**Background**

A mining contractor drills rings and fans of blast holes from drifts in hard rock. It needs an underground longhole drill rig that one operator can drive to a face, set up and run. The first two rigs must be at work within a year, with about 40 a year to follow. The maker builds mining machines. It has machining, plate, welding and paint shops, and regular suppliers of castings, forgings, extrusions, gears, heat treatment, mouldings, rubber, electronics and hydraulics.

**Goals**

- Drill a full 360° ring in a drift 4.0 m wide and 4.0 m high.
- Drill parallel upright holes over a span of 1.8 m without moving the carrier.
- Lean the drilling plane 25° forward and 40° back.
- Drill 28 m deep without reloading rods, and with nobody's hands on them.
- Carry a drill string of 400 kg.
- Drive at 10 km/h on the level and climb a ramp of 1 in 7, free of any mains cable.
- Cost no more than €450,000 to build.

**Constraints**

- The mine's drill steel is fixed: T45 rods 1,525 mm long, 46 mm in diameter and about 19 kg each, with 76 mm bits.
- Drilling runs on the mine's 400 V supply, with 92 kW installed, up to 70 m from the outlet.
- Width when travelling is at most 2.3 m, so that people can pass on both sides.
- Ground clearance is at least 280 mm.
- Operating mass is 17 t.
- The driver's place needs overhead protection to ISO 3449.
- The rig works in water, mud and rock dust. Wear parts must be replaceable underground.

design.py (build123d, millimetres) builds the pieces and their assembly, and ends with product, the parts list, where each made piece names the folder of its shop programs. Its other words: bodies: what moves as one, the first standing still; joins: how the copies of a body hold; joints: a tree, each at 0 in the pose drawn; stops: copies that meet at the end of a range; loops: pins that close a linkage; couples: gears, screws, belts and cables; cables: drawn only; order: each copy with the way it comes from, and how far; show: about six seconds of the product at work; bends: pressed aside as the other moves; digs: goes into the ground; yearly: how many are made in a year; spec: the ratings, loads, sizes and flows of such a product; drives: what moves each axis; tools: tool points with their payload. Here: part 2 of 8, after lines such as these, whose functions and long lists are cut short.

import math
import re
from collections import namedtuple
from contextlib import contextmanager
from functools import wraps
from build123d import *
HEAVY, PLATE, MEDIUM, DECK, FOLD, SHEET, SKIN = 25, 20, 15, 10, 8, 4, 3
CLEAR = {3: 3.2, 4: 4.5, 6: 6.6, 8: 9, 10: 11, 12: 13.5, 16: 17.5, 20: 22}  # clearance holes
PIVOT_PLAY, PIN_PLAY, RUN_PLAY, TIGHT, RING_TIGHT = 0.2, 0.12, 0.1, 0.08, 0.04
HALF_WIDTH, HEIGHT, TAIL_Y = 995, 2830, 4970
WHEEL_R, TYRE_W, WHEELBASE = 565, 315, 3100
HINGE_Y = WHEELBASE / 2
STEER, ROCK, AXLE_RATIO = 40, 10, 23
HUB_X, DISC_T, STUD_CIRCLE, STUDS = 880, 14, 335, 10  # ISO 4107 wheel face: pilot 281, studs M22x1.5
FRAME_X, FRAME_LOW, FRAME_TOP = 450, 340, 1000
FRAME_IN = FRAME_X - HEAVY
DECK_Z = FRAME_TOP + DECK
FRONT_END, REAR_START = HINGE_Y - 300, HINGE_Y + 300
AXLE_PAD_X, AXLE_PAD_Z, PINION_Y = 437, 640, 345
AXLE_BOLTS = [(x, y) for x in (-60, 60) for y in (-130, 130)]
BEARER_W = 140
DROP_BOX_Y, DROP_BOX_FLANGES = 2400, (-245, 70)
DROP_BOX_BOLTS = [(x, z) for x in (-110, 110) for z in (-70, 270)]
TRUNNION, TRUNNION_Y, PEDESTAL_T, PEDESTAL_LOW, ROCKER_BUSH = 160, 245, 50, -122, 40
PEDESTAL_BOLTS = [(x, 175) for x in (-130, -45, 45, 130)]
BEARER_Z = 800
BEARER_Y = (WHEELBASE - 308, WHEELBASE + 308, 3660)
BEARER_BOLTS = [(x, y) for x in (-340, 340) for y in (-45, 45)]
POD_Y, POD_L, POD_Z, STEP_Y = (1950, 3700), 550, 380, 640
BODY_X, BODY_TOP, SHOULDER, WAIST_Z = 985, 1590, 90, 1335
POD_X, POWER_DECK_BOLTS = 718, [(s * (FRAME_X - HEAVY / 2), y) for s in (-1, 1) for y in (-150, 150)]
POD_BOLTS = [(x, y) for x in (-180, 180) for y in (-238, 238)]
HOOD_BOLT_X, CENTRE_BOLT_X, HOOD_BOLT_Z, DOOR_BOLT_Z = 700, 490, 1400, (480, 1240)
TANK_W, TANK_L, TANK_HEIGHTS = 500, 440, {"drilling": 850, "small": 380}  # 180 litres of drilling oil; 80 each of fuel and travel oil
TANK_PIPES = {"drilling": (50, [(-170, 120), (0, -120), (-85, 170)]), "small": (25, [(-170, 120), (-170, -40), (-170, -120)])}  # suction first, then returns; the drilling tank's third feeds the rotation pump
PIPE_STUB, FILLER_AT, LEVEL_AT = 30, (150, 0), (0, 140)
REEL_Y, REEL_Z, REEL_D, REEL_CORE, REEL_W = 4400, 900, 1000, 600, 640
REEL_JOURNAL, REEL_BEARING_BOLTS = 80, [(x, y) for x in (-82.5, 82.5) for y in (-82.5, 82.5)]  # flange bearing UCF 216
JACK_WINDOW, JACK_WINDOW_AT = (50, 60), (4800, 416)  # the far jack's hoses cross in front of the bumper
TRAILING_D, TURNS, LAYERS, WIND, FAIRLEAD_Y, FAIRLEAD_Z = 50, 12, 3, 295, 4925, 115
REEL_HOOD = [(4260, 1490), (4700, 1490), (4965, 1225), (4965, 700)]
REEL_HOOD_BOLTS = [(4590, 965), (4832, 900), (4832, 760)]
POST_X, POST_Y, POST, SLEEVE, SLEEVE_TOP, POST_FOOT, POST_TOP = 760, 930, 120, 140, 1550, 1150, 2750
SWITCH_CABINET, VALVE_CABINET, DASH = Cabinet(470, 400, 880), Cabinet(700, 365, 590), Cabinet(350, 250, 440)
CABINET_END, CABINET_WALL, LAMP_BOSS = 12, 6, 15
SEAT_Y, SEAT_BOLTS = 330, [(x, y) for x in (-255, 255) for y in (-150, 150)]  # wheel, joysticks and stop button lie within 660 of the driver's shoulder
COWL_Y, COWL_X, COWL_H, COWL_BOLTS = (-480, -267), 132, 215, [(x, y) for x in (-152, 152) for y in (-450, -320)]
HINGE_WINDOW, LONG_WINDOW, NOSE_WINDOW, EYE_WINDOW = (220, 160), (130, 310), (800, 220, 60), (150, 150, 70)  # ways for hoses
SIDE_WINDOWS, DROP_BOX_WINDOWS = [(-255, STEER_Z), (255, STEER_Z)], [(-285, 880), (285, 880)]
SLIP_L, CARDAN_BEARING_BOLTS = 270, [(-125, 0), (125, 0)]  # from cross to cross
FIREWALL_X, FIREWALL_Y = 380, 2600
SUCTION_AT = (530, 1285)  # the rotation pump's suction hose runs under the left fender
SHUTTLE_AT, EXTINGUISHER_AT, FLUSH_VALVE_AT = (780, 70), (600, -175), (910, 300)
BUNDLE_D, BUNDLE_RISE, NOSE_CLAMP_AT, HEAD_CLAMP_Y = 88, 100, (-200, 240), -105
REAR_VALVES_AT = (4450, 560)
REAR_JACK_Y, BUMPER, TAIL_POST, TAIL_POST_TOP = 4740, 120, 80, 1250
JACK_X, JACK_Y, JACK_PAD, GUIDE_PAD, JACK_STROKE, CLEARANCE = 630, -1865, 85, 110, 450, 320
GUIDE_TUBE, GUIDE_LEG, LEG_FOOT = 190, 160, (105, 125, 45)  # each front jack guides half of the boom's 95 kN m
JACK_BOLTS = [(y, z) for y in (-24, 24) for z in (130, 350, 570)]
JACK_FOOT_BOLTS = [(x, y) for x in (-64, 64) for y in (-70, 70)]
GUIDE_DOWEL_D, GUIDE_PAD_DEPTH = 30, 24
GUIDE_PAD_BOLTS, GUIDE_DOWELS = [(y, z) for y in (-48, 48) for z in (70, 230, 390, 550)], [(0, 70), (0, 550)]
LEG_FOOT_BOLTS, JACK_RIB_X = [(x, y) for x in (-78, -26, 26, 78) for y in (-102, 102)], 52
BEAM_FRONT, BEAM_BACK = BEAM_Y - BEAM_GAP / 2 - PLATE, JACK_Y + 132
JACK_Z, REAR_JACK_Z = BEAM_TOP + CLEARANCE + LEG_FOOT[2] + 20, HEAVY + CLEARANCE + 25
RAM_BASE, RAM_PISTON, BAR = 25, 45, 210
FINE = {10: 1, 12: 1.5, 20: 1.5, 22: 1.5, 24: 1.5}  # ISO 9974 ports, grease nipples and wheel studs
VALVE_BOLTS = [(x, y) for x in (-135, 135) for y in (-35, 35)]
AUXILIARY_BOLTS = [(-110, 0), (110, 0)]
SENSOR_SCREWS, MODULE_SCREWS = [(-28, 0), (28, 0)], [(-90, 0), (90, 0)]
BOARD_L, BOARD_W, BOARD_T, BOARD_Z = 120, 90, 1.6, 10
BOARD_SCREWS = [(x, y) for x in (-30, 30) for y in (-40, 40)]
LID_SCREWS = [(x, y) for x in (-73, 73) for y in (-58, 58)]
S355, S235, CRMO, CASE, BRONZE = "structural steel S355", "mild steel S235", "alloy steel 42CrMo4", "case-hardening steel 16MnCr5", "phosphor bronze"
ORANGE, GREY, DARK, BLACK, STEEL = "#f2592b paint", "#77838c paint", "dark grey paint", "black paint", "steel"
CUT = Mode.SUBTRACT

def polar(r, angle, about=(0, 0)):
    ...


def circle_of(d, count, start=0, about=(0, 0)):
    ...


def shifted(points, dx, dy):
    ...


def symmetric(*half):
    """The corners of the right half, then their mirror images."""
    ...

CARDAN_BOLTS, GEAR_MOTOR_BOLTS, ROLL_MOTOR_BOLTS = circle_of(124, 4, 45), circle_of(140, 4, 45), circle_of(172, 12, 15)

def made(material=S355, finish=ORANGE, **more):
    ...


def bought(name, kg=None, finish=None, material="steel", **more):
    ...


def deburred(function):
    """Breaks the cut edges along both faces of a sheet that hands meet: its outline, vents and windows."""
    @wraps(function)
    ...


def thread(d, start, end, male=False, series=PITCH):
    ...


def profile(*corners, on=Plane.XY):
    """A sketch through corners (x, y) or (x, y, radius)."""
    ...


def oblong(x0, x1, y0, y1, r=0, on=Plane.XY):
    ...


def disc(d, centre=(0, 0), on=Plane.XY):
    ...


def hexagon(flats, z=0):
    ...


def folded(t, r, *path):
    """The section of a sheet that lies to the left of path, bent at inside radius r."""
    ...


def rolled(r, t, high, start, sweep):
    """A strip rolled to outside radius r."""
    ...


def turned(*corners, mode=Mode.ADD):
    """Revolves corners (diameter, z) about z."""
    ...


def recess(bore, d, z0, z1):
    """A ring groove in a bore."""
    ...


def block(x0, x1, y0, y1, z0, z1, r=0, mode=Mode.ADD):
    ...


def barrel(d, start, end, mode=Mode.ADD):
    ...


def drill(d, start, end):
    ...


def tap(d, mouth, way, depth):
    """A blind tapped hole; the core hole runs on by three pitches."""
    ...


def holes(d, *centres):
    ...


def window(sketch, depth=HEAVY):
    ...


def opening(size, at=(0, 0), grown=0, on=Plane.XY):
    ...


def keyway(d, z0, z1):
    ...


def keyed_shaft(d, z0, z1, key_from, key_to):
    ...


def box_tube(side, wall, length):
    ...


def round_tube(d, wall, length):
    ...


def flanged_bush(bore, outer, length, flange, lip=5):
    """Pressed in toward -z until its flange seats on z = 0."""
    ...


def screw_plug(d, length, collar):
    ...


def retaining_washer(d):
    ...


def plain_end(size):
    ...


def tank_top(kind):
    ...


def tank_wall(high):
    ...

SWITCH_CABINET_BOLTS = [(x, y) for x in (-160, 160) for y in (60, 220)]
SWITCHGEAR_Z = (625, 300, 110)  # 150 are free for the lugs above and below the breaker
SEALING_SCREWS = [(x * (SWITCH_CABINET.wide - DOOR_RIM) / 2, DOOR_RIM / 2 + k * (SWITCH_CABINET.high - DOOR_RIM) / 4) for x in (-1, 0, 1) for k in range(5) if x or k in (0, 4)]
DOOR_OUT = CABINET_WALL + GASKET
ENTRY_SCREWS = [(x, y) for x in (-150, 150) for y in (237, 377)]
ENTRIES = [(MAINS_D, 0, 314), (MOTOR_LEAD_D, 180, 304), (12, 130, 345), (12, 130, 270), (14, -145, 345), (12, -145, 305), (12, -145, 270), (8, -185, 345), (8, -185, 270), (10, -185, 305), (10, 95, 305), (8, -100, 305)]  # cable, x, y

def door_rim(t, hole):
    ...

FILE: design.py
@made(S235, GREY)
def make_switch_cabinet_floor():
    with BuildPart() as part:
        plain_end(SWITCH_CABINET)
        holes(CLEAR[10], *SWITCH_CABINET_BOLTS)
    return part.part


@made(S235, GREY)
def make_switch_cabinet_top():
    with BuildPart() as part:
        plain_end(SWITCH_CABINET)
        window(oblong(-205, 205, 250, 365, 15))
        holes(6, *ENTRY_SCREWS)
    return part.part


@bought("split cable entry frame, IP66, with strain relief inserts", 0.9, "black plastic", "PA6")
def make_cable_entry():
    with BuildPart() as part:
        block(-222, 222, 228, 386, 0, 6, 8)
        block(-210, 210, 246, 368, 6, 20, 8)
        holes(CLEAR[6], *ENTRY_SCREWS)
        for d, x, y in ENTRIES:
            holes(d + 1, (x, y))
    return part.part


@made(S235, GREY)
def make_door_frame():
    return door_rim(CABINET_WALL, 6)


@made("rubber NBR", "black rubber")
def make_door_gasket():
    return door_rim(SKIN, CLEAR[6])


@made(S235, GREY)
def make_switch_cabinet_door():
    with BuildPart() as part:
        extrude(oblong(-SWITCH_CABINET.wide / 2, SWITCH_CABINET.wide / 2, 0, SWITCH_CABINET.high, 3), SKIN)
        holes(CLEAR[6], *SEALING_SCREWS)
        holes(22, (0, SWITCHGEAR_Z[0]))
    return part.part


@bought("door-coupling rotary handle, IP65, lockable, clips into a 22 hole", 0.15, "red plastic", "PA6")
def make_breaker_handle():
    with BuildPart() as part:
        turned((12.4, -SKIN - 6), (22, -SKIN - 6), (22.8, -SKIN), (22, -SKIN), (22, 0), (70, 0), (70, 14), (0, 14), (0, 8), (12.4, 8))
        block(-10, 10, -35, 35, 14, 40, 4)
    return part.part


@made(S235)
def make_tank_floor():
    with BuildPart() as part:
        extrude(oblong(-TANK_W / 2 - 8, TANK_W / 2 + 8, -256, 256, 10), FOLD)
        holes(CLEAR[10], *POD_BOLTS)
    return part.part


@made(S235)
def make_drilling_tank_top():
    with BuildPart() as part:
        tank_top("drilling")
        holes(22, LEVEL_AT)
        holes(6, *shifted(SENSOR_SCREWS, *LEVEL_AT))
    return part.part


@made(S235)
def make_small_tank_top():
    with BuildPart() as part:
        tank_top("small")
    return part.part


@made(S235, STEEL)
def make_drilling_tank_pipe():
    with BuildPart() as part:
        round_tube(TANK_PIPES["drilling"][0], 2, TANK_HEIGHTS["drilling"])
    return part.part


@made(S235, STEEL)
def make_small_tank_pipe():
    with BuildPart() as part:
        round_tube(TANK_PIPES["small"][0], 2, TANK_HEIGHTS["small"])
    return part.part


@made(S235)
def make_drilling_tank_wall():
    return tank_wall(TANK_HEIGHTS["drilling"])


@made(S235)
def make_small_tank_wall():
    return tank_wall(TANK_HEIGHTS["small"])


# ---------------------------------------------------------------- Rear frame and its covers


@made()
@deburred
def make_rear_side_plate():
    with BuildPart() as part:
        stop = round(WHEEL_R + (AXLE_PAD_Z - WHEEL_R) / math.cos(math.radians(ROCK)) + FRAME_X * math.tan(math.radians(ROCK)) + 0.05, 1)  # the axle's pads meet the arch
        saddle = symmetric((140, FRAME_TOP), (120, FRAME_TOP + 20), (45, FRAME_TOP + 20, 10), (45, REEL_Z - 48, 42))  # the reel is lowered into this slot
        extrude(profile((REAR_START, FRAME_LOW), (WHEELBASE - 280, FRAME_LOW), (WHEELBASE - 220, stop, 60), (WHEELBASE + 220, stop, 60), (WHEELBASE + 280, FRAME_LOW), (TAIL_Y - BUMPER, FRAME_LOW),
                        (TAIL_Y - BUMPER, FRAME_TOP, 40), *shifted(saddle, REEL_Y, 0), (REAR_START, FRAME_TOP)), HEAVY)
        window(opening(JACK_WINDOW, JACK_WINDOW_AT))
        holes(8, *shifted([(y, x) for x, y in VALVE_BOLTS], *REAR_VALVES_AT))
        holes(20, *shifted(REEL_BEARING_BOLTS, REEL_Y, REEL_Z))
        holes(8, *REEL_HOOD_BOLTS)
        holes(CLEAR[20], *shifted(JACK_BOLTS, REAR_JACK_Y, REAR_JACK_Z))
        for _, y in POWER_DECK_BOLTS[:2]:
            tap(12, (POD_Y[0] + POD_L / 2 + y, FRAME_TOP, HEAVY / 2), (0, -1, 0), 24)
    return part.part


@made()
def make_drop_box_wall():
    with BuildPart() as part:
        extrude(oblong(-FRAME_IN, FRAME_IN, FRAME_LOW, FRAME_TOP), HEAVY)
        holes(170, (0, WHEEL_R))
        holes(CLEAR[16], *shifted(DROP_BOX_BOLTS, 0, WHEEL_R))
        for at in DROP_BOX_WINDOWS:
            window(opening(HINGE_WINDOW, at))
        window(disc(60, (POWER_PACK_BOLTS[-1][0], FRAME_TOP + 24)))  # clears the tip of a power pack bolt
    return part.part


@made()
def make_rocker_wall():
    with BuildPart() as part:
        extrude(profile(*symmetric((110, 680, 40), (200, 480), (FRAME_IN, 480), (FRAME_IN, BEARER_Z))), HEAVY)
        holes(CLEAR[20], *shifted(PEDESTAL_BOLTS, 0, WHEEL_R))
    return part.part


@made()
def make_rocker_pedestal():
    with BuildPart() as part:
        extrude(profile(*symmetric((112, PEDESTAL_LOW, 100), (165, 140, 20), (165, 210, 12))), PEDESTAL_T)
        holes(TRUNNION + 20, (0, 0))
        holes(20, *PEDESTAL_BOLTS)
        for d, deep in ((10, 10), (10 - FINE[10], 36)):
            drill(d, (0, PEDESTAL_LOW, ROCKER_BUSH / 2), (0, PEDESTAL_LOW + deep, ROCKER_BUSH / 2))  # grease
    return part.part


ROCKER_GROOVE = (TRUNNION, TRUNNION + 4, -ROCKER_BUSH / 2 - 2, -ROCKER_BUSH / 2 + 2)


@made(BRONZE, "bronze")
def make_rocker_bush():
    with BuildPart() as part:  # pressed in with its grease hole over the pedestal's
        add(flanged_bush(TRUNNION, TRUNNION + 20, ROCKER_BUSH, 195, 4.5))
        recess(*ROCKER_GROOVE)
        drill(3.5, (0, TRUNNION / 2, -ROCKER_BUSH / 2), (0, TRUNNION, -ROCKER_BUSH / 2))
    return part.part


@bought("metal-cased wiper seal 160 x 180 x 7", 0.09, "black rubber", "rubber NBR")
def make_rocker_wiper():
    with BuildPart() as part:
        turned((TRUNNION + 20, 0), (TRUNNION + 20, 7), (TRUNNION + 6, 7), (TRUNNION - 0.6, 5.5), (TRUNNION - 0.6, 4.5), (TRUNNION + 6, 0))
    return part.part


@bought("ORING 195x6")
def make_rocker_dirt_ring():
    with BuildPart() as part:
        Torus((195 + 6) / 2, 3)
    return part.part


@made()
def make_cross_bearer():
    with BuildPart() as part:
        extrude(oblong(-FRAME_IN, FRAME_IN, -BEARER_W / 2, BEARER_W / 2), PLATE)
        holes(16, *BEARER_BOLTS)
    return part.part


@made(S235)
def make_firewall():
    with BuildPart() as part:  # catalyser and exhaust pipe lie on one side of it, and every hose on the other
        extrude(folded(SHEET, 6, (FIREWALL_X, BEARER_Y[1] + 70), (FIREWALL_X, FIREWALL_Y), (130, FIREWALL_Y)), BODY_TOP - BEARER_Z - 2 * PLATE)
    return part.part


@made()
@deburred
def make_belly_plate():
    with BuildPart() as part:
        extrude(oblong(-FRAME_X, FRAME_X, 0, 900, 20), PLATE)
        holes(120, (0, 450))
    return part.part


@made()
def make_body_rib():
    with BuildPart() as part:
        extrude(profile((FRAME_X, POD_Z), (BODY_X, POD_Z), (BODY_X, BODY_TOP - SHOULDER, 12), (BODY_X - SHOULDER, BODY_TOP, 12), (FRAME_X, BODY_TOP)), MEDIUM)
        holes(80, (POD_X, WAIST_Z + 105))
        holes(64, SUCTION_AT)  # hoses or cooling air
        for x in (CENTRE_BOLT_X, HOOD_BOLT_X):
            tap(8, (x, BODY_TOP, MEDIUM / 2), (0, -1, 0), 20)
        for z in (*DOOR_BOLT_Z, HOOD_BOLT_Z):
            tap(8, (BODY_X, z, MEDIUM / 2), (-1, 0, 0), 20)
    return part.part


@made()
def make_floor_plate():
    with BuildPart() as part:
        extrude(oblong(FRAME_X, BODY_X, -POD_L / 2, POD_L / 2), DECK)
        holes(35, (POST_X, 0))  # drain
        holes(10, *shifted(POD_BOLTS, POD_X, 0), *((BODY_X - 60 - y, x) for x, y in SWITCH_CABINET_BOLTS))
    return part.part


POWER_PACK_BOLTS = [(x, y) for x in (-520, -171) for y in (-203, 203)]  # IEC 250M feet, 349 x 406
SHELF_SPOTS = (-400, 0, 400)
RIB_Y = [y + d for y in POD_Y for d in (MEDIUM / 2, POD_L - MEDIUM / 2)]


@made()
def make_power_deck():
    with BuildPart() as part:
        extrude(oblong(5 - BODY_X, BODY_X - 5, MEDIUM - POD_L / 2, POD_L / 2 - MEDIUM), HEAVY)
        holes(20, *POWER_PACK_BOLTS)
        holes(CLEAR[12], *POWER_DECK_BOLTS)
        holes(110, (-890, 0), (890, 0), (-720, 185), (600, 185))
        window(oblong(65, 335, 100, 240, 55))  # the drilling module's hoses
        window(oblong(-60, -10, -130, 130, 10))  # the motor's flange dips in here
        holes(10, *shifted([(y, x) for x, y in AUXILIARY_BOLTS], *SHUTTLE_AT), *shifted(AUXILIARY_BOLTS, *EXTINGUISHER_AT))
    return part.part


@made()
def make_rear_fender():
    with BuildPart() as part:
        extrude(oblong(FRAME_X, BODY_X, POD_Y[0] + POD_L - WHEELBASE, POD_Y[1] - WHEELBASE), DECK)
        holes(10, *(p for y in SHELF_SPOTS for p in shifted(AUXILIARY_BOLTS, POD_X, y)), *shifted([(y, x) for x, y in AUXILIARY_BOLTS], *FLUSH_VALVE_AT))
    return part.part


@made(S235)
@deburred
def make_side_hood():
    with BuildPart() as part:
        length = POD_Y[1] + POD_L - POD_Y[0]
        extrude(folded(SKIN, 10, (CENTRE_BOLT_X + 35, BODY_TOP), (BODY_X - SHOULDER, BODY_TOP), (BODY_X, BODY_TOP - SHOULDER), (BODY_X, WAIST_Z - DECK)), length / 2, both=True)
        for y in RIB_Y:
            drill(CLEAR[10], (HOOD_BOLT_X, BODY_TOP + SKIN, y - WHEELBASE), (HOOD_BOLT_X, BODY_TOP, y - WHEELBASE))
            drill(CLEAR[10], (BODY_X + SKIN, HOOD_BOLT_Z, y - WHEELBASE), (BODY_X, HOOD_BOLT_Z, y - WHEELBASE))
        for k in range(-5, 6):
            window(oblong(WAIST_Z + 25, BODY_TOP - SHOULDER - 35, 90 * k - 14, 90 * k + 14, 12, Plane.YZ.offset(BODY_X)))  # vents
    return part.part


@made(S235)
@deburred
def make_engine_hood():
    with BuildPart() as part:
        half = CENTRE_BOLT_X + 30
        extrude(folded(SKIN, 4, (POD_Y[0] - 5, DECK_Z), (POD_Y[0] - 5, BODY_TOP), (POD_Y[1] + 40, BODY_TOP)), half, both=True)
        for y in RIB_Y[1:3]:
            for x in (-CENTRE_BOLT_X, CENTRE_BOLT_X):
                drill(CLEAR[10], (y, BODY_TOP + SKIN, x), (y, BODY_TOP, x))
        for k in range(8):
            window(oblong(2750 + 100 * k, 2780 + 100 * k, -300, 300, 12, Plane.XZ.offset(-BODY_TOP)))  # vents
    return part.part


@made(S235)
@deburred
def make_side_door():
    with BuildPart() as part:
        extrude(oblong(-POD_L / 2 - 8, POD_L / 2 + 8, POD_Z - DECK, WAIST_Z - DECK - 5, 10), SKIN)
        holes(CLEAR[8], *((s * (POD_L - MEDIUM) / 2, z) for s in (-1, 1) for z in DOOR_BOLT_Z))
        for k in range(5):
            window(oblong(-180, 180, 560 + 48 * k, 580 + 48 * k, 9))  # vents
        for z in (870, POD_Z + SWITCHGEAR_Z[0]):
            window(opening((130, 110), (0, z)))  # a hand reaches the fuel filler or the breaker's handle
    return part.part


@made()
def make_bumper():
    with BuildPart() as part:
        box_tube(BUMPER, 8, 2 * (HALF_WIDTH - FOLD))
        across = FAIRLEAD_Y - TAIL_Y + BUMPER / 2
        for along, _ in shifted(LEVEL_WIND_BOLTS, HALF_WIDTH - FOLD, 0):
            drill(10, (across, BUMPER / 2, along), (across, 0, along))  # level wind
    return part.part


@made()
def make_tail_post():
    with BuildPart() as part:
        high = TAIL_POST_TOP - FRAME_LOW - BUMPER
        box_tube(TAIL_POST, 6, high)
        for z, _ in SENSOR_SCREWS:
            drill(6, (0, TAIL_POST / 2, high - 220 + z), (0, 0, high - 220 + z))  # stop button
    return part.part


@made()
def make_jack_foot():
    with BuildPart() as part:
        extrude(disc(320), HEAVY)
        holes(20, *JACK_FOOT_BOLTS)
    return part.part


@made(S355, "zinc steel")
def make_retaining_washer_25():
    return retaining_washer(25)


@made(S355, "zinc steel")
def make_retaining_washer_50():
    return retaining_washer(50)


# ---------------------------------------------------------------- Cable reel


SHAFT_D, SHAFT_WALL, HUB_L, HUB_SPIGOT = 76, 8, 55, 14
REEL_WEB_Z, SLIP_RING_SHAFT, REEL_BOX_AT, REEL_BOX_SCREWS = 190, 60, (200, 245), [(0, -145), (0, 145)]
REEL_HUB, REEL_SET_SCREW, REEL_FLOAT, TORQUE_ARM = (-115, 40), -102, 5, 180  # along the axis, inward from a side plate's outer face
REEL_UNIT_Z = REEL_HUB[0] - REEL_FLOAT - HEAVY - 2
FIRST_LAYER, LEVEL_WIND_BOLTS = (REEL_CORE + TRAILING_D) / 2, [(-WIND - 90, 0), (WIND + 90, 0)]
WIND_THRUST, WIND_SCREW, WIND_SCREW_AT, WIND_MOTOR_END = 17000, 24, (-40, 35), WIND + 185
LEVEL_WIND = f"level wind: linear actuator {WIND_THRUST} N, stroke {2 * WIND}, with orbital hydraulic motor 32 cm3, self-locking spindle Tr{WIND_SCREW}x5, encoder and polyamide bell-mouth guide, R300"


@made(S235)
def make_reel_flange():
    with BuildPart() as part:
        extrude(disc(REEL_D), FOLD)
        holes(SHAFT_D + 0.4, (0, 0))
        holes(150, *circle_of(360, 4))
        holes(80, *circle_of(840, 8))
        window(opening((230, TRAILING_D + 8, 28), (-40, FIRST_LAYER)))  # the cable's inner end comes out here
        holes(6, *shifted(REEL_BOX_SCREWS, *REEL_BOX_AT))
    return part.part


@made(S235)
def make_reel_core():
    with BuildPart() as part:
        rolled(REEL_CORE / 2, SHEET, REEL_W, 0.1, 359.8)
    return part.part


@made(S235)
def make_reel_web():
    with BuildPart() as part:
        extrude(disc(REEL_CORE - 2 * SHEET - 0.4), FOLD)
        holes(SHAFT_D + 0.4, (0, 0))
        holes(150, *circle_of(360, 4))
    return part.part


@made()
def make_reel_shaft():
    with BuildPart() as part:
        round_tube(SHAFT_D, SHAFT_WALL, FRAME_X - REEL_HUB[1] - REEL_WEB_Z + 20)  # one at each end; the mains lead runs in at its open end
    return part.part


def reel_hub(bore):
    """A journal that slides in its bearing until the collar is clamped; the shaft of gear motor or slip ring plugs into it."""
    with BuildPart() as hub:
        length, journal, socket = REEL_HUB[1] - REEL_HUB[0], REEL_JOURNAL - 0.04, SHAFT_D + 0.4
        turned((bore + 2, 0), (journal - 2, 0), (journal, 1), (journal, length - 6), (92, length - 6), (92, length + HUB_SPIGOT), (socket, length + HUB_SPIGOT), (socket, length), (bore, length), (bore, 1))
        keyway(bore, 0, length + HUB_SPIGOT)
        drill(8, (0, 0, REEL_SET_SCREW - REEL_HUB[0]), (0, REEL_JOURNAL, REEL_SET_SCREW - REEL_HUB[0]))
    return hub.part


@made()
def make_reel_drive_hub():
    return reel_hub(40)


@made()
def make_slip_ring_hub():
    return reel_hub(SLIP_RING_SHAFT)


REEL_BEARING = "self-aligning flange bearing unit UCF 216 with concentric clamp collar, sealed"


@bought(REEL_BEARING, 5.2, DARK, "cast iron")
def make_reel_bearing_housing():
    with BuildPart() as part:
        block(-104, 104, -104, 104, 0, 22, 21)
        turned((0, 22), (176, 22), (166, 58, 8), (0, 58))
        turned((0, 0), (98.1, 0), (98.1, 28), (120.1, 28), (120.1, 48), (98.1, 48), (98.1, 58), (0, 58), mode=CUT)
        holes(23, *REEL_BEARING_BOLTS)
    return part.part


@bought(REEL_BEARING, 2.1, STEEL)
def make_reel_bearing_ring():
    with BuildPart() as part:
        turned((REEL_JOURNAL, 5), (98, 5), (98, 28.05), (120, 28.05), (120, 47.95), (98, 47.95), (98, 66), (114, 66), (114, 88), (REEL_JOURNAL, 88))
    return part.part


@made()
def make_torque_arm():
    with BuildPart() as part:  # gear motor and slip ring ride on the reel's hubs, and only this keeps them from turning
        extrude(profile((-90, -122, 88), (TORQUE_ARM + 42, -32, 40), (TORQUE_ARM + 42, 32, 40), (-90, 122, 88)), PLATE)
        holes(80.4, (0, 0))
        holes(40, (TORQUE_ARM, 0))
        holes(12, *GEAR_MOTOR_BOLTS)
    return part.part


@made()
def make_torque_post():
    with BuildPart() as part:
        high = -REEL_UNIT_Z - PLATE - 2
        turned((0, 0), (48, 0), (48, high - 12), (26, high), (0, high))
        tap(16, (0, 0, high), (0, 0, -1), 30)
    return part.part


@bought("rubber-metal bush 16 x 40 x 24", 0.11, STEEL)
def make_torque_bush():
    with BuildPart() as part:
        turned((16.2, -2), (26, -2), (26, 0), (39, 0), (40.06, 1), (40.06, PLATE - 1), (39, PLATE), (26, PLATE), (26, PLATE + 2), (16.2, PLATE + 2))
    return part.part


@bought("junction box IP67, 1 kV, 4 x 250 A, with clamping glands for 50 and 44 mm cable", 4.5, GREY)
def make_reel_junction_box():
    with BuildPart() as part:
        block(-25, 25, -160, 160, 0, 6, 8)
        holes(CLEAR[6], *REEL_BOX_SCREWS)
        block(-70, 70, -125, 125, 0, 74, 10)
        barrel(66, (-70, REEL_BOX_AT[1] - FIRST_LAYER, 37), (-100, REEL_BOX_AT[1] - FIRST_LAYER, 37))
    return part.part


@made(CRMO)
def make_shaft_hub():
    with BuildPart() as part:
        spigot = SHAFT_D - 2 * SHAFT_WALL - 0.4
        turned((42, 0), (SHAFT_D - 2, 0), (SHAFT_D, 1), (SHAFT_D, HUB_L), (spigot, HUB_L), (spigot, HUB_L + HUB_SPIGOT - 1), (spigot - 2, HUB_L + HUB_SPIGOT), (40, HUB_L + HUB_SPIGOT), (40, 1))
        keyway(40, 0, HUB_L + HUB_SPIGOT)
    return part.part


@bought("trailing cable 3 x 120 + 3 x 25 mm2, 1 kV, 50 mm, 85 m", 500, "black rubber", "rubber")
def make_trailing_cable():
    with BuildPart() as part:  # 352 A laid out, 172 A in three layers
        step, outside = (REEL_W - 2) / TURNS, REEL_CORE + 2 * LAYERS * TRAILING_D
        crowns = [c for k in range(TURNS) for c in ((outside - 40, 1 + k * step), (outside + 22, 1 + (k + 0.5) * step, 21))]
        turned((REEL_CORE, 1), *crowns, (outside - 40, REEL_W - 1), (REEL_CORE, REEL_W - 1))
    return part.part


@bought(LEVEL_WIND, 16, GREY)
def make_level_wind_rail():
    with BuildPart() as part:
        end = WIND + 55
        extrude(profile(*symmetric((12, 0), (12, 26), (22, 26), (22, 50)), on=Plane.YZ), end, both=True)
        for s in (-1, 1):
            block(s * end, s * (end + 18), -72, 28, 0, 68)
            block(s * end, s * (end + 52), -28, 28, 0, 10)
        holes(CLEAR[10], *LEVEL_WIND_BOLTS)
        barrel(WIND_SCREW, (-end, *WIND_SCREW_AT), (end, *WIND_SCREW_AT))
        barrel(60, (end, *WIND_SCREW_AT), (WIND_MOTOR_END, *WIND_SCREW_AT))
    return part.part


@bought(LEVEL_WIND, 3, STEEL)
def make_fairlead():
    with BuildPart() as part:
        block(-55, 55, -62, 38, 14, FAIRLEAD_Z - 45, 5)
        window(profile(*symmetric((12.1, 0), (12.1, 25.9), (22.1, 25.9), (22.1, 50.1)), on=Plane.YZ), 55)
        window(disc(WIND_SCREW + 0.5, WIND_SCREW_AT, Plane.YZ), 55)  # the spindle's nut
        barrel(116, (0, -85, FAIRLEAD_Z), (0, 43, FAIRLEAD_Z))
        mouth = profile((0, -85), (46, -85), (36, -84), (27.5, -23, 300), (45, 42), (54, 43), (0, 43), on=Plane.XY.offset(FAIRLEAD_Z))  # six cable diameters' radius, whichever way the cable leaves
        revolve(mouth, Axis((0, 0, FAIRLEAD_Z), (0, 1, 0)), mode=CUT)
    return part.part


@made(S235)
@deburred
def make_reel_hood():
    with BuildPart() as part:
        extrude(folded(SKIN, 10, *REEL_HOOD), FRAME_X + SKIN, both=True)
    return part.part


@made(S235)
def make_reel_hood_cheek():
    with BuildPart() as part:
        (start, top), *bends, (tail, low) = REEL_HOOD
        extrude(profile((start + 60, top), *((*at, 10) for at in bends), (tail, low), (4810, low), (4810, 990, 10), (4660, 990, 10), (4660, 940, 10), (4520, 940, 10), (4520, 1010, 10), (start + 60, 1010)), SKIN, dir=(0, 0, 1))
        holes(CLEAR[8], *REEL_HOOD_BOLTS)
    return part.part


# ---------------------------------------------------------------- Drive line


AXLE = "drive axle with differential, planetary hub reducers 23:1 and spring-applied wet brakes"
WHEEL = "mine wheel 12.00-20 on rim 8.5-20, ten studs on 335"
TRAVEL = "travel drive: piston motor 110 cm3, 420 bar, with flushing valve, on a drop gearbox 1.8:1"
CARDAN = "three-part cardan shaft 1810 mm with two crosses, slip spline and two flange bearings, flanges 150"  # each cross bends by half the steering angle, so both axles run evenly
FLANGE_THREADS = lambda y0, y1: [thread(10, (x, y0, z), (x, y1, z)) for x, z in CARDAN_BOLTS]


def cardan_yoke(*shaft):
    """Its pins lie along x at the origin; its shaft runs on through corners (diameter, z)."""
    turned((0, 55), (104, 55), (104, 70), (70, 95), *shaft)
    for x in (38, -52):
        extrude(profile(*symmetric((20, -20, 19), (20, 65)), on=Plane.YZ.offset(x)), 14)
    drill(24.1, (-52, 0, 0), (52, 0, 0))


def cardan_half(length):
    with BuildPart() as part:
        cardan_yoke((70, length - 12), (150, length - 12), (150, length), (0, length))
        for x, y in CARDAN_BOLTS:
            drill(CLEAR[10], (x, y, length - 12), (x, y, length))
    return part.part


@bought(AXLE, 420, ORANGE, "ductile iron")
def make_axle_housing():
    with BuildPart() as part:
        revolve(profile(*symmetric((HUB_X - 31, 0), (HUB_X - 31, 150), (700, 150), (650, 72), (330, 72), (300, 150), (140, 160), (90, 190))), Axis.X)
        barrel(215, (0, 5 - TRUNNION_Y, 0), (0, TRUNNION_Y - 5, 0))
        barrel(TRUNNION - 0.2, (0, -TRUNNION_Y - 48, 0), (0, TRUNNION_Y + 48, 0))
        for x in (-AXLE_PAD_X, AXLE_PAD_X):
            block(x - 90, x + 90, -160, 160, AXLE_PAD_Z - WHEEL_R - 30, AXLE_PAD_Z - WHEEL_R, 15)
            holes(CLEAR[20], *shifted(AXLE_BOLTS, x, 0))
        drill(50.2, (-HUB_X, 0, 0), (HUB_X, 0, 0))
        drill(58.2, (0, -PINION_Y, 0), (0, 30, 0))
    return part.part


@bought(AXLE, 75, ORANGE, threads=[thread(22, (x, y, HUB_X), (x, y, HUB_X + 44), True, FINE) for x, y in circle_of(STUD_CIRCLE, STUDS)])
def make_axle_hub():
    with BuildPart() as part:
        turned((0, 30), (50, 30), (50, HUB_X - 30), (390, HUB_X - 30), (390, HUB_X), (280.8, HUB_X), (280.8, HUB_X + 20), (262, HUB_X + 90, 12), (120, HUB_X + 92), (110, HUB_X + 102), (0, HUB_X + 102))
        for x, y in circle_of(STUD_CIRCLE, STUDS):
            barrel(22, (x, y, HUB_X), (x, y, HUB_X + 44))
    return part.part

@bought(AXLE, 12, STEEL, threads=FLANGE_THREADS(-PINION_Y, 15 - PINION_Y))
def make_axle_pinion():
    with BuildPart() as part:
        barrel(58, (0, -PINION_Y, 0), (0, 29.8, 0))
        barrel(150, (0, -PINION_Y, 0), (0, 15 - PINION_Y, 0))
        for x, z in CARDAN_BOLTS:
            drill(10, (x, -PINION_Y, z), (x, 15 - PINION_Y, z))
    return part.part


@bought(WHEEL, 62, ORANGE)
def make_wheel_rim():
    with BuildPart() as part:
        out = HALF_WIDTH - HUB_X - 30
        back = out + 60 - TYRE_W
        turned((281, 0), (488, 0), (488, back - 10), (570, back - 10), (570, back), (508, back), (508, out), (570, out), (570, out + 10), (488, out + 10), (480, DISC_T + 20), (430, DISC_T), (281, DISC_T))
        holes(26, *circle_of(STUD_CIRCLE, STUDS))
    return part.part


@bought("wheel nut M22x1.5 with captive thrust washer, DIN 74361 H", 0.15, "blackened steel", threads=[thread(22, (0, 0, 0), (0, 0, 27), series=FINE)])
def make_wheel_nut():
    with BuildPart() as part:
        extrude(hexagon(32), 27)
        extrude(disc(46), 7)
        holes(22, (0, 0))
    return part.part


@bought(WHEEL, 105, "black rubber", "rubber")
def make_tyre():
    with BuildPart() as part:
        out, lugs = HALF_WIDTH - HUB_X, 20
        back = out - TYRE_W
        turned((508, back + 30), (580, back + 30), (760, back, 150), (1080, back + 4, 45), (2 * WHEEL_R, back + 90), (2 * WHEEL_R, out - 90), (1080, out - 4, 45), (760, out, 150), (580, out - 30), (508, out - 30))
        for z, start in ((back + 55, 90 / lugs), (out - 55, -90 / lugs)):
            with Locations((0, 0, z)), PolarLocations(WHEEL_R, lugs, start):
                Box(80, 44, 140, mode=CUT)
    return part.part


@bought(TRAVEL, 135, DARK, "cast iron", threads=[thread(16, (x, 0, z), (x, -30, z)) for x, z in DROP_BOX_BOLTS])
def make_travel_drive_case():
    with BuildPart() as part:
        extrude(oblong(-145, 145, -125, 340, 70, Plane.XZ), 190)
        barrel(170, (0, -190, 240), (0, -400, 240))
        block(-70, 70, -440, -400, 170, 310, 15)
        drill(60.2, (0, 0, 0), (0, -190, 0))
        for x, z in DROP_BOX_BOLTS:
            drill(16, (x, 0, z), (x, -30, z))
    return part.part


@bought(TRAVEL, 14, STEEL, threads=FLANGE_THREADS(DROP_BOX_FLANGES[0], DROP_BOX_FLANGES[0] + 15) + FLANGE_THREADS(DROP_BOX_FLANGES[1], DROP_BOX_FLANGES[1] - 15))
def make_travel_drive_shaft():
    with BuildPart() as part:
        barrel(60, (0, DROP_BOX_FLANGES[0], 0), (0, DROP_BOX_FLANGES[1], 0))
        for y in (DROP_BOX_FLANGES[0], DROP_BOX_FLANGES[1] - 15):
            barrel(150, (0, y, 0), (0, y + 15, 0))
            for x, z in CARDAN_BOLTS:
                drill(10, (x, y, z), (x, y + 15, z))
        for y in (0.2, -200.2):
            barrel(80, (0, y, 0), (0, y + 10, 0))
    return part.part


@bought(CARDAN, 20, BLACK)
def make_front_cardan():
    return cardan_half(HINGE_Y - SLIP_L / 2 - PINION_Y)


@bought(CARDAN, 11, BLACK)
def make_middle_cardan():
    return cardan_half(DROP_BOX_Y + DROP_BOX_FLANGES[0] - HINGE_Y - SLIP_L / 2)


@bought(CARDAN, 4, BLACK)
def make_slip_yoke():
    with BuildPart() as part:
        cardan_yoke((70, 175), (0, 175))
        for s in (-1, 1):
            block(-s * RUN_PLAY / 2, 55 * s, -s * RUN_PLAY / 2, 55 * s, 70, 175, mode=CUT)
    return part.part


@bought(CARDAN, 5, BLACK, "cast iron")
def make_cardan_bearing():
    with BuildPart() as part:
        block(-150, 150, -55, 55, 0, 12, 30)
        extrude(disc(150), -45)
        holes(70 + RUN_PLAY, (0, 0))
        holes(CLEAR[12], *CARDAN_BEARING_BOLTS)
    return part.part


@bought(CARDAN, 1, STEEL)
def make_cardan_cross():
    with BuildPart() as part:
        Box(34, 34, 30)
        for x, y in ((1, 0), (0, 1)):
            barrel(24, (-52 * x, -52 * y, 0), (52 * x, 52 * y, 0))
            barrel(28, (-37.9 * x, -37.9 * y, 0), (37.9 * x, 37.9 * y, 0))
    return part.part


@bought("short-coupled cardan shaft 285 mm, flanges 150", 11, BLACK)
def make_rear_cardan():
    with BuildPart() as part:
        length = WHEELBASE - PINION_Y - DROP_BOX_Y - DROP_BOX_FLANGES[1]
        turned((0, 0), (150, 0), (150, 12), (90, 12), (90, 90), (66, 100), (66, length - 100), (90, length - 90), (90, length - 12), (150, length - 12), (150, length), (0, length))
        holes(CLEAR[10], *CARDAN_BOLTS)
    return part.part


# ---------------------------------------------------------------- Bought units of the carrier


JACK = f"hydraulic jack cylinder 125/110 x {JACK_STROKE} with long guide, side pad and lock valve, {BAR} bar"
GUIDED_JACK = f"telescopic jack, stroke {JACK_STROKE}: guide tube {GUIDE_TUBE}, chromed leg {GUIDE_LEG} x 17.5 in bronze bushes, inner cylinder 100/70 with lock valve and CAN stroke sensor, {BAR} bar, 50 kN m"
GEAR_MOTOR = "orbital hydraulic motor 50 cm3 with planetary gearbox 7:1, spring brake and absolute CAN encoder on the output, 900 N m, shaft 40"
SLIP_RING = "shaft-mounted slip ring unit 4 x 200 A, 1 kV, hollow shaft 60 x 47, glands for 44 mm cable"


def motor_flange(d, pilot, bolts):
    """The flange bears on z = 0; the pilot goes through the wall."""
    barrel(d, (0, 0, -15), (0, 0, 0))
    barrel(pilot, (0, 0, 0), (0, 0, PLATE))
    holes(CLEAR[12], *bolts)


def auxiliary_base(length):
    block(-130, 130, -length / 2, length / 2, 0, 10, 10)
    holes(CLEAR[10], *AUXILIARY_BOLTS)


def switchgear_base(high):
    block(-125, 125, -high / 2, high / 2, 0, 6, 5)
    holes(CLEAR[6], *AUXILIARY_BOLTS)


@bought(JACK, 68, ORANGE, threads=[thread(20, (JACK_PAD, y, z), (JACK_PAD - 21, y, z)) for y, z in JACK_BOLTS])
def make_jack_barrel():
    with BuildPart() as part:
        turned((0, 0), (150, 0), (150, 815), (130, 825), (0, 825))
        block(0, JACK_PAD, -45, 45, 90, 610)
        block(-35, 35, 60, 110, 700, 790, 6)  # lock valve
        turned((0, 0), (110.1, 0), (110.1, 250), (125, 250), (125, 330 + JACK_STROKE), (0, 330 + JACK_STROKE), mode=CUT)
        for y, z in JACK_BOLTS:
            drill(20, (JACK_PAD, y, z), (JACK_PAD - 21, y, z))
    return part.part


@bought(JACK, 64, "chrome")
def make_jack_rod():
    with BuildPart() as part:
        turned((0, -5), (110, -5), (110, 250 + JACK_STROKE), (124.9, 250 + JACK_STROKE), (124.9, 330 + JACK_STROKE), (0, 330 + JACK_STROKE))
        block(-84, 84, -92, 92, -25, -5, 14)
        holes(CLEAR[20], *JACK_FOOT_BOLTS)
    return part.part


@bought(GUIDED_JACK, 88, ORANGE, threads=[thread(20, (GUIDE_PAD, y, z), (GUIDE_PAD - GUIDE_PAD_DEPTH, y, z)) for y, z in GUIDE_PAD_BOLTS])
def make_jack_guide_tube():
    with BuildPart() as part:
        turned((0, 0), (GUIDE_TUBE, 0), (GUIDE_TUBE, 780), (GUIDE_TUBE - 20, 790), (0, 790))
        block(0, GUIDE_PAD, -72, 72, 30, 590)
        for x in (-30, 30):
            block(x - 8, x + 8, -108, -80, 260, 740, 4)  # ribs
        block(-35, 35, 80, 130, 680, 770, 6)  # lock valve
        turned((0, 0), (GUIDE_LEG + 0.1, 0), (GUIDE_LEG + 0.1, 240), (GUIDE_LEG + 6, 240), (GUIDE_LEG + 6, 310 + JACK_STROKE), (0, 310 + JACK_STROKE), mode=CUT)
        for d, centres in ((20, GUIDE_PAD_BOLTS), (GUIDE_DOWEL_D, GUIDE_DOWELS)):  # the pad is bought without its dowel holes
            for y, z in centres:
                drill(d, (GUIDE_PAD, y, z), (GUIDE_PAD - GUIDE_PAD_DEPTH, y, z))
    return part.part


@bought(GUIDED_JACK, 84, "chrome")
def make_jack_leg():
    with BuildPart() as part:  # at 47.5 kN m the leg bends at 190 MPa, and each bolt of the foot's rear row takes 52 kN
        wide, long, thick = LEG_FOOT
        turned((0, -20), (GUIDE_LEG, -20), (GUIDE_LEG, 240 + JACK_STROKE), (GUIDE_LEG + 5.9, 240 + JACK_STROKE), (GUIDE_LEG + 5.9, 310 + JACK_STROKE), (0, 310 + JACK_STROKE))
        block(-wide, wide, -long, long, -20 - thick, -20, 14)
        holes(CLEAR[20], *LEG_FOOT_BOLTS)
    return part.part


@bought("hardened dowel pin ISO 8735, 30 m6 x 45", 0.24, STEEL)
def make_jack_dowel():
    with BuildPart() as part:  # two take a jack's moment without the bolts' friction: 99 kN each, 140 MPa
        turned((0, -45), (GUIDE_DOWEL_D - 3, -45), (GUIDE_DOWEL_D, -42), (GUIDE_DOWEL_D, -1), (GUIDE_DOWEL_D - 2, 0), (0, 0))
    return part.part


@bought(GEAR_MOTOR, 19, ORANGE, "cast iron")
def make_gear_motor_case():
    with BuildPart() as part:
        motor_flange(166, 80, GEAR_MOTOR_BOLTS)
        turned((0, -15), (108, -15), (108, -105), (96, -110), (96, -150), (84, -155), (84, -215), (74, -220), (0, -220))
        block(-30, 30, -55, 0, -205, -160, 5)
        for x in (-20, 20):
            barrel(12, (x, 0, -232), (x, 0, -220))  # the encoder's keyed M12 sockets, bus in and out
        drill(50.1, (0, 0, -60.1), (0, 0, PLATE))
    return part.part


@bought(GEAR_MOTOR, 2, STEEL)
def make_gear_motor_shaft():
    with BuildPart() as part:
        barrel(50, (0, 0, -60), (0, 0, HEAVY + 2))
        keyed_shaft(40, HEAVY + 2, HEAVY + 62, HEAVY + 7, HEAVY + 57)
    return part.part


@bought(SLIP_RING, 24, GREY)
def make_slip_ring_case():
    with BuildPart() as part:
        motor_flange(166, 80, GEAR_MOTOR_BOLTS)
        turned((0, -15), (100, -15), (100, -70), (110, -75), (110, -330), (100, -335), (0, -335))
        drill(70.1, (0, 0, -60.1), (0, 0, PLATE))
    return part.part


@bought(SLIP_RING, 2, STEEL)
def make_slip_ring_shaft():
    with BuildPart() as part:
        barrel(70, (0, 0, -60), (0, 0, HEAVY + 2))
        keyed_shaft(SLIP_RING_SHAFT, HEAVY + 2, HEAVY + HUB_L, HEAVY + 7, HEAVY + 52)
        holes(47, (0, 0))
    return part.part


@bought("diesel engine, four cylinders, 74 kW, with catalyser, guarded fan, starter, alternator, fuse box, fuel shut-off, travel, steering and set-up pumps and rubber mounts", 630, DARK, "cast iron")
def make_diesel_engine():
    with BuildPart() as part:
        extrude(profile(*symmetric((130, 40), (200, 200, 30), (200, 330, 30), (140, 400), (140, 600), (100, 610), (90, 690, 25)), on=Plane.XZ.offset(-340)), 640)  # block, head and rocker cover
        barrel(440, (0, -300, 250), (0, -380, 250))  # flywheel housing
        block(-105, 105, -570, -380, 150, 350, 25)  # travel pump
        block(-50, 50, -530, -380, 360, 460, 20)  # set-up pump
        barrel(90, (0, 340, 380), (0, 420, 380))
        barrel(520, (0, 420, 380), (0, 460, 380))  # fan
        barrel(170, (270, -230, 590), (270, 230, 590))  # catalyser
        barrel(160, (-270, -200, 600), (-270, 180, 600))  # air filter
        barrel(140, (-240, 80, 300), (-240, 240, 300))  # alternator
        for y in (-150, -50, 50, 150):
            barrel(55, (-250, y, 560), (250, y, 560))  # manifolds
        for y in BEARER_Y[:2]:
            block(-375, 375, y - WHEELBASE - 68, y - WHEELBASE + 68, 0, 20, 15)
            block(-180, 180, y - WHEELBASE - 25, y - WHEELBASE + 25, 20, 180)
            for x, v in shifted(BEARER_BOLTS, 0, y - WHEELBASE):
                drill(CLEAR[16], (x, v, 0), (x, v, 20))
    return part.part


@bought("radiator, charge air cooler and 20 kW travel oil cooler with return filter, for 74 kW", 85, BLACK, "aluminium")
def make_radiator():
    with BuildPart() as part:
        block(-375, 375, -68, 68, 0, 20, 15)
        holes(CLEAR[16], *BEARER_BOLTS)
        block(-310, 310, -60, 60, 20, 720, 10)
        with Locations((0, 60, 370)), GridLocations(40, 0, 14, 1):
            Box(22, 20, 560, mode=CUT)
    return part.part


@bought("hydraulic power pack: IEC 250M motor 75 kW, 400 V, 135 A, with bell housing, percussion pump, and rotation pump with its pressure filter", 690, GREY, "cast iron")
def make_power_pack():
    with BuildPart() as part:
        axis = Plane((0, 0, 250), x_dir=(0, 1, 0), z_dir=(1, 0, 0))
        extrude(profile(*(polar(r, 15 * k + a) for k in range(24) for r, a in ((215, -5), (245, -1.5), (245, 1.5), (215, 5))), on=axis.offset(-640)), 590)  # finned frame
        for d, x0, x1 in ((480, -800, -640), (550, -50, -20), (330, -20, 170), (150, 470, 700)):  # fan cover, flange FF500, bell housing, rotation pump
            barrel(d, (x0, 0, 250), (x1, 0, 250))
        block(170, 470, -110, 110, 140, 370, 30)  # percussion pump
        barrel(80, (640, 0, 300), (640, 0, 500))  # the rotation circuit's filter
        block(490, 690, -45, 80, 200, 345, 15)  # its port block
        block(-430, -210, 190, 360, 190, 410, 15)  # terminal box
        for x, _ in POWER_PACK_BOLTS[::2]:
            block(x - 50, x + 50, -240, 240, 0, PLATE, 15)
        block(-560, -130, -110, 110, 10, 130)
        for x, y in POWER_PACK_BOLTS:
            block(x - 50, x + 50, y - 45, y + 45, PLATE, 150, mode=CUT)
            drill(CLEAR[20], (x, y, 0), (x, y, PLATE))
    return part.part


@bought("screw compressor 1.0 m3/min, 7 bar, with motor 7.5 kW, 400 V", 170, GREY)
def make_compressor():
    with BuildPart() as part:
        block(-240, 240, -256, 256, 0, FOLD, 10)
        holes(CLEAR[10], *POD_BOLTS)
        block(-200, 30, -200, 200, FOLD, 60)
        barrel(260, (-85, -210, 170), (-85, 210, 170))
        block(-170, 0, -170, 120, 280, 430, 30)
        barrel(190, (135, 80, FOLD), (135, 80, 470))
        barrel(130, (135, -120, FOLD), (135, -120, 330))
    return part.part


@bought("water booster pump 100 l/min, 15 bar, with motor 4 kW, 400 V", 62, "blue paint")
def make_water_pump():
    with BuildPart() as part:
        auxiliary_base(300)
        block(-60, 60, -140, 140, 10, 60)
        barrel(180, (0, -185, 115), (0, 50, 115))
        barrel(130, (0, 50, 115), (0, 185, 115))
    return part.part


@bought("shell and tube oil cooler 45 kW, water cooled, with 10 um return filter", 42, GREY)
def make_oil_cooler():
    with BuildPart() as part:
        auxiliary_base(260)
        block(-50, 50, -120, 120, 10, 50)
        barrel(150, (0, -170, 105), (0, 170, 105))
        for y in (-185, 160):
            barrel(180, (0, y, 105), (0, y + 25, 105))
    return part.part


@bought("shank lubricator, air and oil mist, 8 l, 24 V", 22, GREY)
def make_shank_lubricator():
    with BuildPart() as part:
        auxiliary_base(300)
        block(-85, 85, -140, 140, 10, 180, 25)
        barrel(60, (0, 70, 180), (0, 70, 205))
    return part.part


@bought("sealed battery 12 V 85 Ah in its tray, with 300 A fuse and isolator", 27, "black plastic", "PP")
def make_battery():
    with BuildPart() as part:
        auxiliary_base(330)
        block(-87, 87, -155, 155, 10, 190, 8)
        for y in (-120, 120):
            barrel(18, (-50, y, 190), (-50, y, 208))
    return part.part


@bought("pressure filter 20 um, 250 bar, with electric filling pump 24 V", 24, GREY)
def make_pressure_filter():
    with BuildPart() as part:
        auxiliary_base(260)
        block(-70, 70, -125, -30, 10, 150, 10)
        barrel(110, (0, -30, 85), (0, 170, 85))
    return part.part


@bought("shuttle valve block, two inlets with check valves and unloading, 250 bar, 80 l/min", 6, "zinc steel")
def make_shuttle_valve():
    with BuildPart() as part:
        auxiliary_base(70)
        block(-85, 85, -35, 35, 10, 70, 4)
    return part.part


@bought("flushing valve block, 3/2 with bypass relief and flow switch, 20 bar, 100 l/min, 24 V, CAN", 5, "brass", "brass")
def make_flushing_valve():
    with BuildPart() as part:
        auxiliary_base(70)
        block(-85, 85, -35, 35, 10, 70, 4)
        barrel(40, (50, 0, 70), (50, 0, 130))  # solenoid
    return part.part


@bought("automatic powder extinguisher 6 kg in its bracket, with heat-sensing discharge tube", 12, "red paint")
def make_fire_extinguisher():
    with BuildPart() as part:
        auxiliary_base(160)
        turned((0, 10), (156, 10), (156, 410, 55), (40, 410), (40, 450), (0, 450))
    return part.part


@bought("main circuit breaker, three poles, 200 A frame, trip set and sealed at 170 A, 690 V, with earth fault relay, terminal shrouds, 6 A auxiliary outlet and handle shaft", 6, "black plastic", "PA6")
def make_main_breaker():
    with BuildPart() as part:
        switchgear_base(190)
        block(-75, 75, -90, 90, 6, 110, 4)
        barrel(12, (0, 0, 110), (0, 0, SWITCH_CABINET.deep + DOOR_OUT))
    return part.part


@bought("star-delta starter 75 kW with overload relay, motor breakers and contactors for 7.5 and 4 kW, and two-channel safety relay, coils 24 V", 14, "grey plastic", "PA6")
def make_motor_starter():
    with BuildPart() as part:
        switchgear_base(190)
        for x in (-64, 0, 64):
            block(x - 30, x + 30, -85, 85, 6, 140, 4)
    return part.part


@bought("power supply and charger 400 V to 24 V, 40 A, fused outputs", 5, "aluminium", "aluminium")
def make_battery_charger():
    with BuildPart() as part:
        switchgear_base(150)
        block(-90, 90, -65, 65, 6, 125, 4)
    return part.part


@bought("driver's suspension seat with belt, on slides of +-80 mm", 38, "black plastic", "PP")
def make_seat():
    with BuildPart() as part:
        block(-270, 270, -180, 180, 0, 10, 20)
        holes(CLEAR[10], *SEAT_BOLTS)
        block(-170, 170, -160, 160, 10, 180, 40)
        extrude(profile((-260, 180, 30), (230, 180, 40), (310, 740, 35), (215, 755, 35), (140, 290, 60), (-260, 310, 50), on=Plane.YZ), 240, both=True)
    return part.part


@bought("hydraulic steering unit 500 cm3, closed centre, with port block, column and wheel", 19, BLACK)
def make_steering_column():
    with BuildPart() as part:
        auxiliary_base(130)
        block(-55, 55, -55, 55, 10, 210, 12)  # 5.3 turns from lock to lock
        block(-70, 70, -65, -35, 10, 180)  # port block
        block(4 - COWL_X, COWL_X - 4, -65, -61, 0, COWL_H - 3)  # its shield closes the cowl
        top = Plane((0, 130, 620), z_dir=(0, 130, 470))
        barrel(50, (0, 0, 150), top.origin)
        with Locations(top):
            Torus(160, 14)
            Box(316, 40, 12)
    return part.part


@bought("electronic foot pedal, 24 V, CAN", 1.5, BLACK)
def make_pedal():
    with BuildPart() as part:
        block(-42, 42, -110, 20, 0, 6, 6)
        holes(CLEAR[6], *SENSOR_SCREWS)
        extrude(profile((-20, 6), (-150, 130), (-160, 120), (-60, 6), on=Plane.YZ), 40, both=True)
    return part.part


@bought("weld-on filler neck 60 with bayonet breather cap and dipstick", 0.4, "zinc steel", S235)
def make_filler_cap():
    with BuildPart() as part:
        turned((54, 0), (60, 0), (60, 30), (80, 30), (80, 60, 8), (0, 60), (0, 35), (54, 35))
    return part.part


@bought("weld-on earth boss with M8 bolt, lock washer and cable lug", 0.07, "zinc steel", S235)
def make_earth_stud():
    with BuildPart() as part:
        extrude(disc(22), 16)
        extrude(hexagon(13, 16), 6)
    return part.part


@bought("hydraulic hose adaptor M24x1.5 with captive seal, ISO 9974-2, 400 bar", 0.15, "zinc steel", threads=[thread(24, (0, 0, 0), (0, 0, -14), True, FINE)])
def make_hose_adaptor():
    with BuildPart() as part:
        extrude(hexagon(30), 12)
        barrel(24, (0, 0, -14), (0, 0, 0))
        barrel(26, (0, 0, 12), (0, 0, 30))
        holes(17, (0, 0))
    return part.part


@bought("screw plug DIN908 M24x1.5 with captive seal", 0.059, "zinc steel", threads=[thread(24, (0, 0, 0), (0, 0, -14), True, FINE)])
def make_port_plug():
    return screw_plug(24, 14, 4)


@bought("screw plug DIN908 M12x1.5 with captive seal", 0.013, "zinc steel", threads=[thread(12, (0, 0, 0), (0, 0, -12), True, FINE)])
def make_pilot_plug():
    return screw_plug(12, 12, 3)


@bought("grease nipple DIN 71412 A, M10x1", 0.008, "zinc steel", threads=[thread(10, (0, 0, 0), (0, 0, -7), True, FINE)])
def make_grease_nipple():
    with BuildPart() as part:
        extrude(hexagon(11), 3)
        turned((0, -7), (10, -7), (10, 0), (5, 0), (5, 6), (6.5, 8), (4, 10), (0, 10))
    return part.part


# ---------------------------------------------------------------- Controls


ENCLOSURE = "die-cast enclosure 160 x 130 x 55, IP67, with lid seal and two cable glands"
VALVES = "proportional valve bank, six sections, 250 bar, with inlet relief and a pressure limit for each section, CAN pilots 24 V 0.3 A"
WORK_PORTS = [(x, y) for x in range(-100, 101, 40) for y in (-25, 25)]
ROTATION_INLET = (-123, 0, 90)
SOCKET_Y, SOCKET_Z = 32, 20


def sensor_base(sockets=True):
    block(-36, 36, -22, 22, 0, 6, 6)
    holes(CLEAR[6], *SENSOR_SCREWS)
    if sockets:
        block(-20, 20, -22, 22, 6, 30, 5)
        barrel(12, (0, -SOCKET_Y, SOCKET_Z), (0, SOCKET_Y, SOCKET_Z))  # keyed M12 sockets, bus in and out


def valve_sections():
    with BuildPart() as bank:
        block(-150, 150, -50, 50, 0, 12, 6)
        holes(CLEAR[8], *VALVE_BOLTS)
        block(-120, 120, -50, 50, 12, 80)
        for x, y in WORK_PORTS:
            barrel(34, (x, 0, 45), (x, math.copysign(105, y), 45))  # pilots
            barrel(22, (x, y, 80), (x, y, 98))
        for y in (-24, 24):
            barrel(40, (-123, y, 50), (123, y, 50))  # pressure and return run through
    return bank.part


@bought("LED work lamp 24 V 50 W, stud M10", 1.1, "white plastic", "aluminium", threads=[thread(10, (0, 0, 0), (0, 0, -12), True)])
def make_work_lamp():
    with BuildPart() as part:
        turned((0, -12), (10, -12), (10, 0), (40, 0), (44, 12), (96, 24), (110, 50), (110, 68), (98, 68), (96, 64), (0, 70))
    return part.part


@bought("LED flood lamp 24 V 50 W, 170 x 110, yoke with stud M10", 1.6, BLACK, "aluminium", threads=[thread(10, (0, 0, 0), (0, 0, -12), True)])
def make_flood_lamp():
    with BuildPart() as part:
        turned((0, -12), (10, -12), (10, 0), (30, 0), (30, 15), (0, 15))
        extrude(oblong(-85, 85, 15, 125, 14, Plane.XZ), 35, both=True)
        extrude(folded(3, 4, (-90, 85), (-90, 6), (90, 6), (90, 85)).rotate(Axis.X, 90), 16, both=True)  # swivel yoke
        barrel(20, (-96, 0, 70), (96, 0, 70))
        for z in (35, 62, 89):
            block(-65, 65, -35, -20, z, z + 15, mode=CUT)  # cooling ribs
    return part.part


@bought("emergency stop station, 40 mm head, 2 NC", 0.15, "red plastic", "ABS")
def make_stop_button():
    with BuildPart() as part:
        sensor_base(sockets=False)
        block(-20, 20, -22, 22, 6, 50, 4)
        turned((0, 50), (28, 50), (28, 66), (40, 66), (40, 80, 6), (0, 82))
    return part.part


@bought("two-axis inclinometer, 24 V, CAN, IP69", 0.25, "black plastic", "aluminium")
def make_inclinometer():
    with BuildPart() as part:
        sensor_base()
        block(-20, 20, -22, 22, 6, 34, 5)
    return part.part


@bought("float level switch 24 V, stem 180", 0.2, "black plastic", "PP")
def make_level_switch():
    with BuildPart() as part:
        sensor_base()
        barrel(20, (0, 0, 0), (0, 0, -180))
    return part.part


@bought("safety radar sensor, 24 V, CANopen Safety, IP67", 0.3, "yellow plastic", "PA6")
def make_access_detector():
    with BuildPart() as part:
        sensor_base()
        block(-20, 20, -22, 22, 6, 48, 5)
    return part.part


@bought("alignment line laser, 24 V, class 2", 0.6, BLACK, "aluminium")
def make_line_laser():
    with BuildPart() as part:
        sensor_base()
        turned((0, 6), (38, 6), (38, 80), (28, 80), (28, 76), (0, 76))
    return part.part


@bought("draw-wire encoder 2300 mm, 24 V, CAN", 0.7, "black plastic", "aluminium")
def make_wire_encoder():
    with BuildPart() as part:
        sensor_base()
        block(-20, 20, -22, 22, 6, 40)
        barrel(70, (-20, 0, 50), (20, 0, 50))
    return part.part


@bought("sealed control panel with display, two joysticks and controller, 24 V, CAN", 4.5, GREY, "aluminium")
def make_control_panel():
    with BuildPart() as part:
        switchgear_base(170)
        block(-100, 100, -85, 85, 6, 70, 14)
        block(-65, 65, -5, 70, 67, 70, 4, CUT)
        for x in (-60, 60):
            barrel(12, (x, -45, 70), (x, -45, 105))
            barrel(26, (x, -45, 105), (x, -45, 135))
        for x in (-22, 0, 22):
            barrel(15, (x, -45, 70), (x, -45, 76))
    return part.part


@bought("twin tee block, two lines with one inlet and two outlets each, 250 bar", 0.8, "zinc steel")
def make_tee_block():
    with BuildPart() as part:
        sensor_base(sockets=False)
        block(-20, 20, -22, 22, 6, 70, 2)
    return part.part


@bought("flow divider and combiner 50:50, 3 %, with a tee for the second line, 250 bar", 0.9, "zinc steel")
def make_flow_divider():
    with BuildPart() as part:
        add(make_tee_block())
        extrude(hexagon(27, 70), 12)
    return part.part


@bought("heavy hose clamp DIN 3015-2 on a weld plate, with rubber insert for six hoses", 4, "zinc steel", S235)
def make_bundle_clamp():
    with BuildPart() as part:
        block(-60, 60, -65, 65, 0, DECK)
        block(-30, 30, -65, 65, DECK, BUNDLE_RISE + 55, 4)
        drill(BUNDLE_D + 1, (-30, 0, BUNDLE_RISE), (30, 0, BUNDLE_RISE))
        for y in (-55, 55):
            barrel(18, (0, y, BUNDLE_RISE + 55), (0, y, BUNDLE_RISE + 63))
    return part.part


@bought(VALVES, 26, ORANGE, "cast iron")
def make_valve_bank():
    return valve_sections()


@bought(f"{VALVES}, with a second inlet and relief that a plug parts off for the last section", 28, "#2f74a8 paint", "cast iron")
def make_feed_valve_bank():
    with BuildPart() as part:
        add(valve_sections())
        barrel(27, ROTATION_INLET, Vector(ROTATION_INLET) + Vector(20, 0, 0))
    return part.part


@bought(ENCLOSURE, 0.55, GREY, "aluminium", threads=[thread(3, (x, y, BOARD_Z), (x, y, 2)) for x, y in BOARD_SCREWS] + [thread(6, (x, y, 50), (x, y, 38)) for x, y in LID_SCREWS])
def make_driver_box():
    with BuildPart() as part:
        block(-100, 100, -15, 15, 0, 6, 8)
        block(-80, 80, -65, 65, 0, 50, 7)
        holes(CLEAR[6], *MODULE_SCREWS)
        extrude(profile(*symmetric((66, -62), (66, -51, 4), (77, -51), (77, 51), (66, 51, 4), (66, 62)), on=Plane.XY.offset(3)), 47, mode=CUT)
        for x, y in BOARD_SCREWS:
            barrel(7, (x, y, 3), (x, y, BOARD_Z))
            drill(3, (x, y, BOARD_Z), (x, y, 2))
        for x, y in LID_SCREWS:
            drill(6, (x, y, 50), (x, y, 38))
        for s in (-1, 1):
            barrel(24, (0, 65 * s, 24), (0, 85 * s, 24))
            drill(13, (0, 60 * s, 24), (0, 85 * s, 24))
    return part.part


@bought("lid for die-cast enclosure 160 x 130, with seal", 0.2, GREY, "aluminium")
def make_driver_lid():
    with BuildPart() as part:
        block(-80, 80, -65, 65, 0, 4, 7)
        holes(CLEAR[6], *LID_SCREWS)
    return part.part


@made("FR4", "green plastic")
def make_driver_board():
    with BuildPart() as part:
        extrude(oblong(-BOARD_L / 2, BOARD_L / 2, -BOARD_W / 2, BOARD_W / 2), BOARD_T)
        holes(CLEAR[3], *BOARD_SCREWS)
    return part.part


@bought("ISO7045 M3x8")
def make_board_screw():
    with BuildPart() as part:
        turned((0, -8), (2.3, -8), (3, -7.6), (3, 0), (5.6, 0), (5.6, 1.1), (3.2, 2.4), (0, 2.4))
    return part.part


# ---------------------------------------------------------------- Stabiliser and outriggers

JACK_SEAT = ((694, JACK_Y - LEG_FOOT[1]), (JACK_X + LEG_FOOT[0], JACK_Y - LEG_FOOT[1], 10), (JACK_X + LEG_FOOT[0], BEAM_BACK, 10))
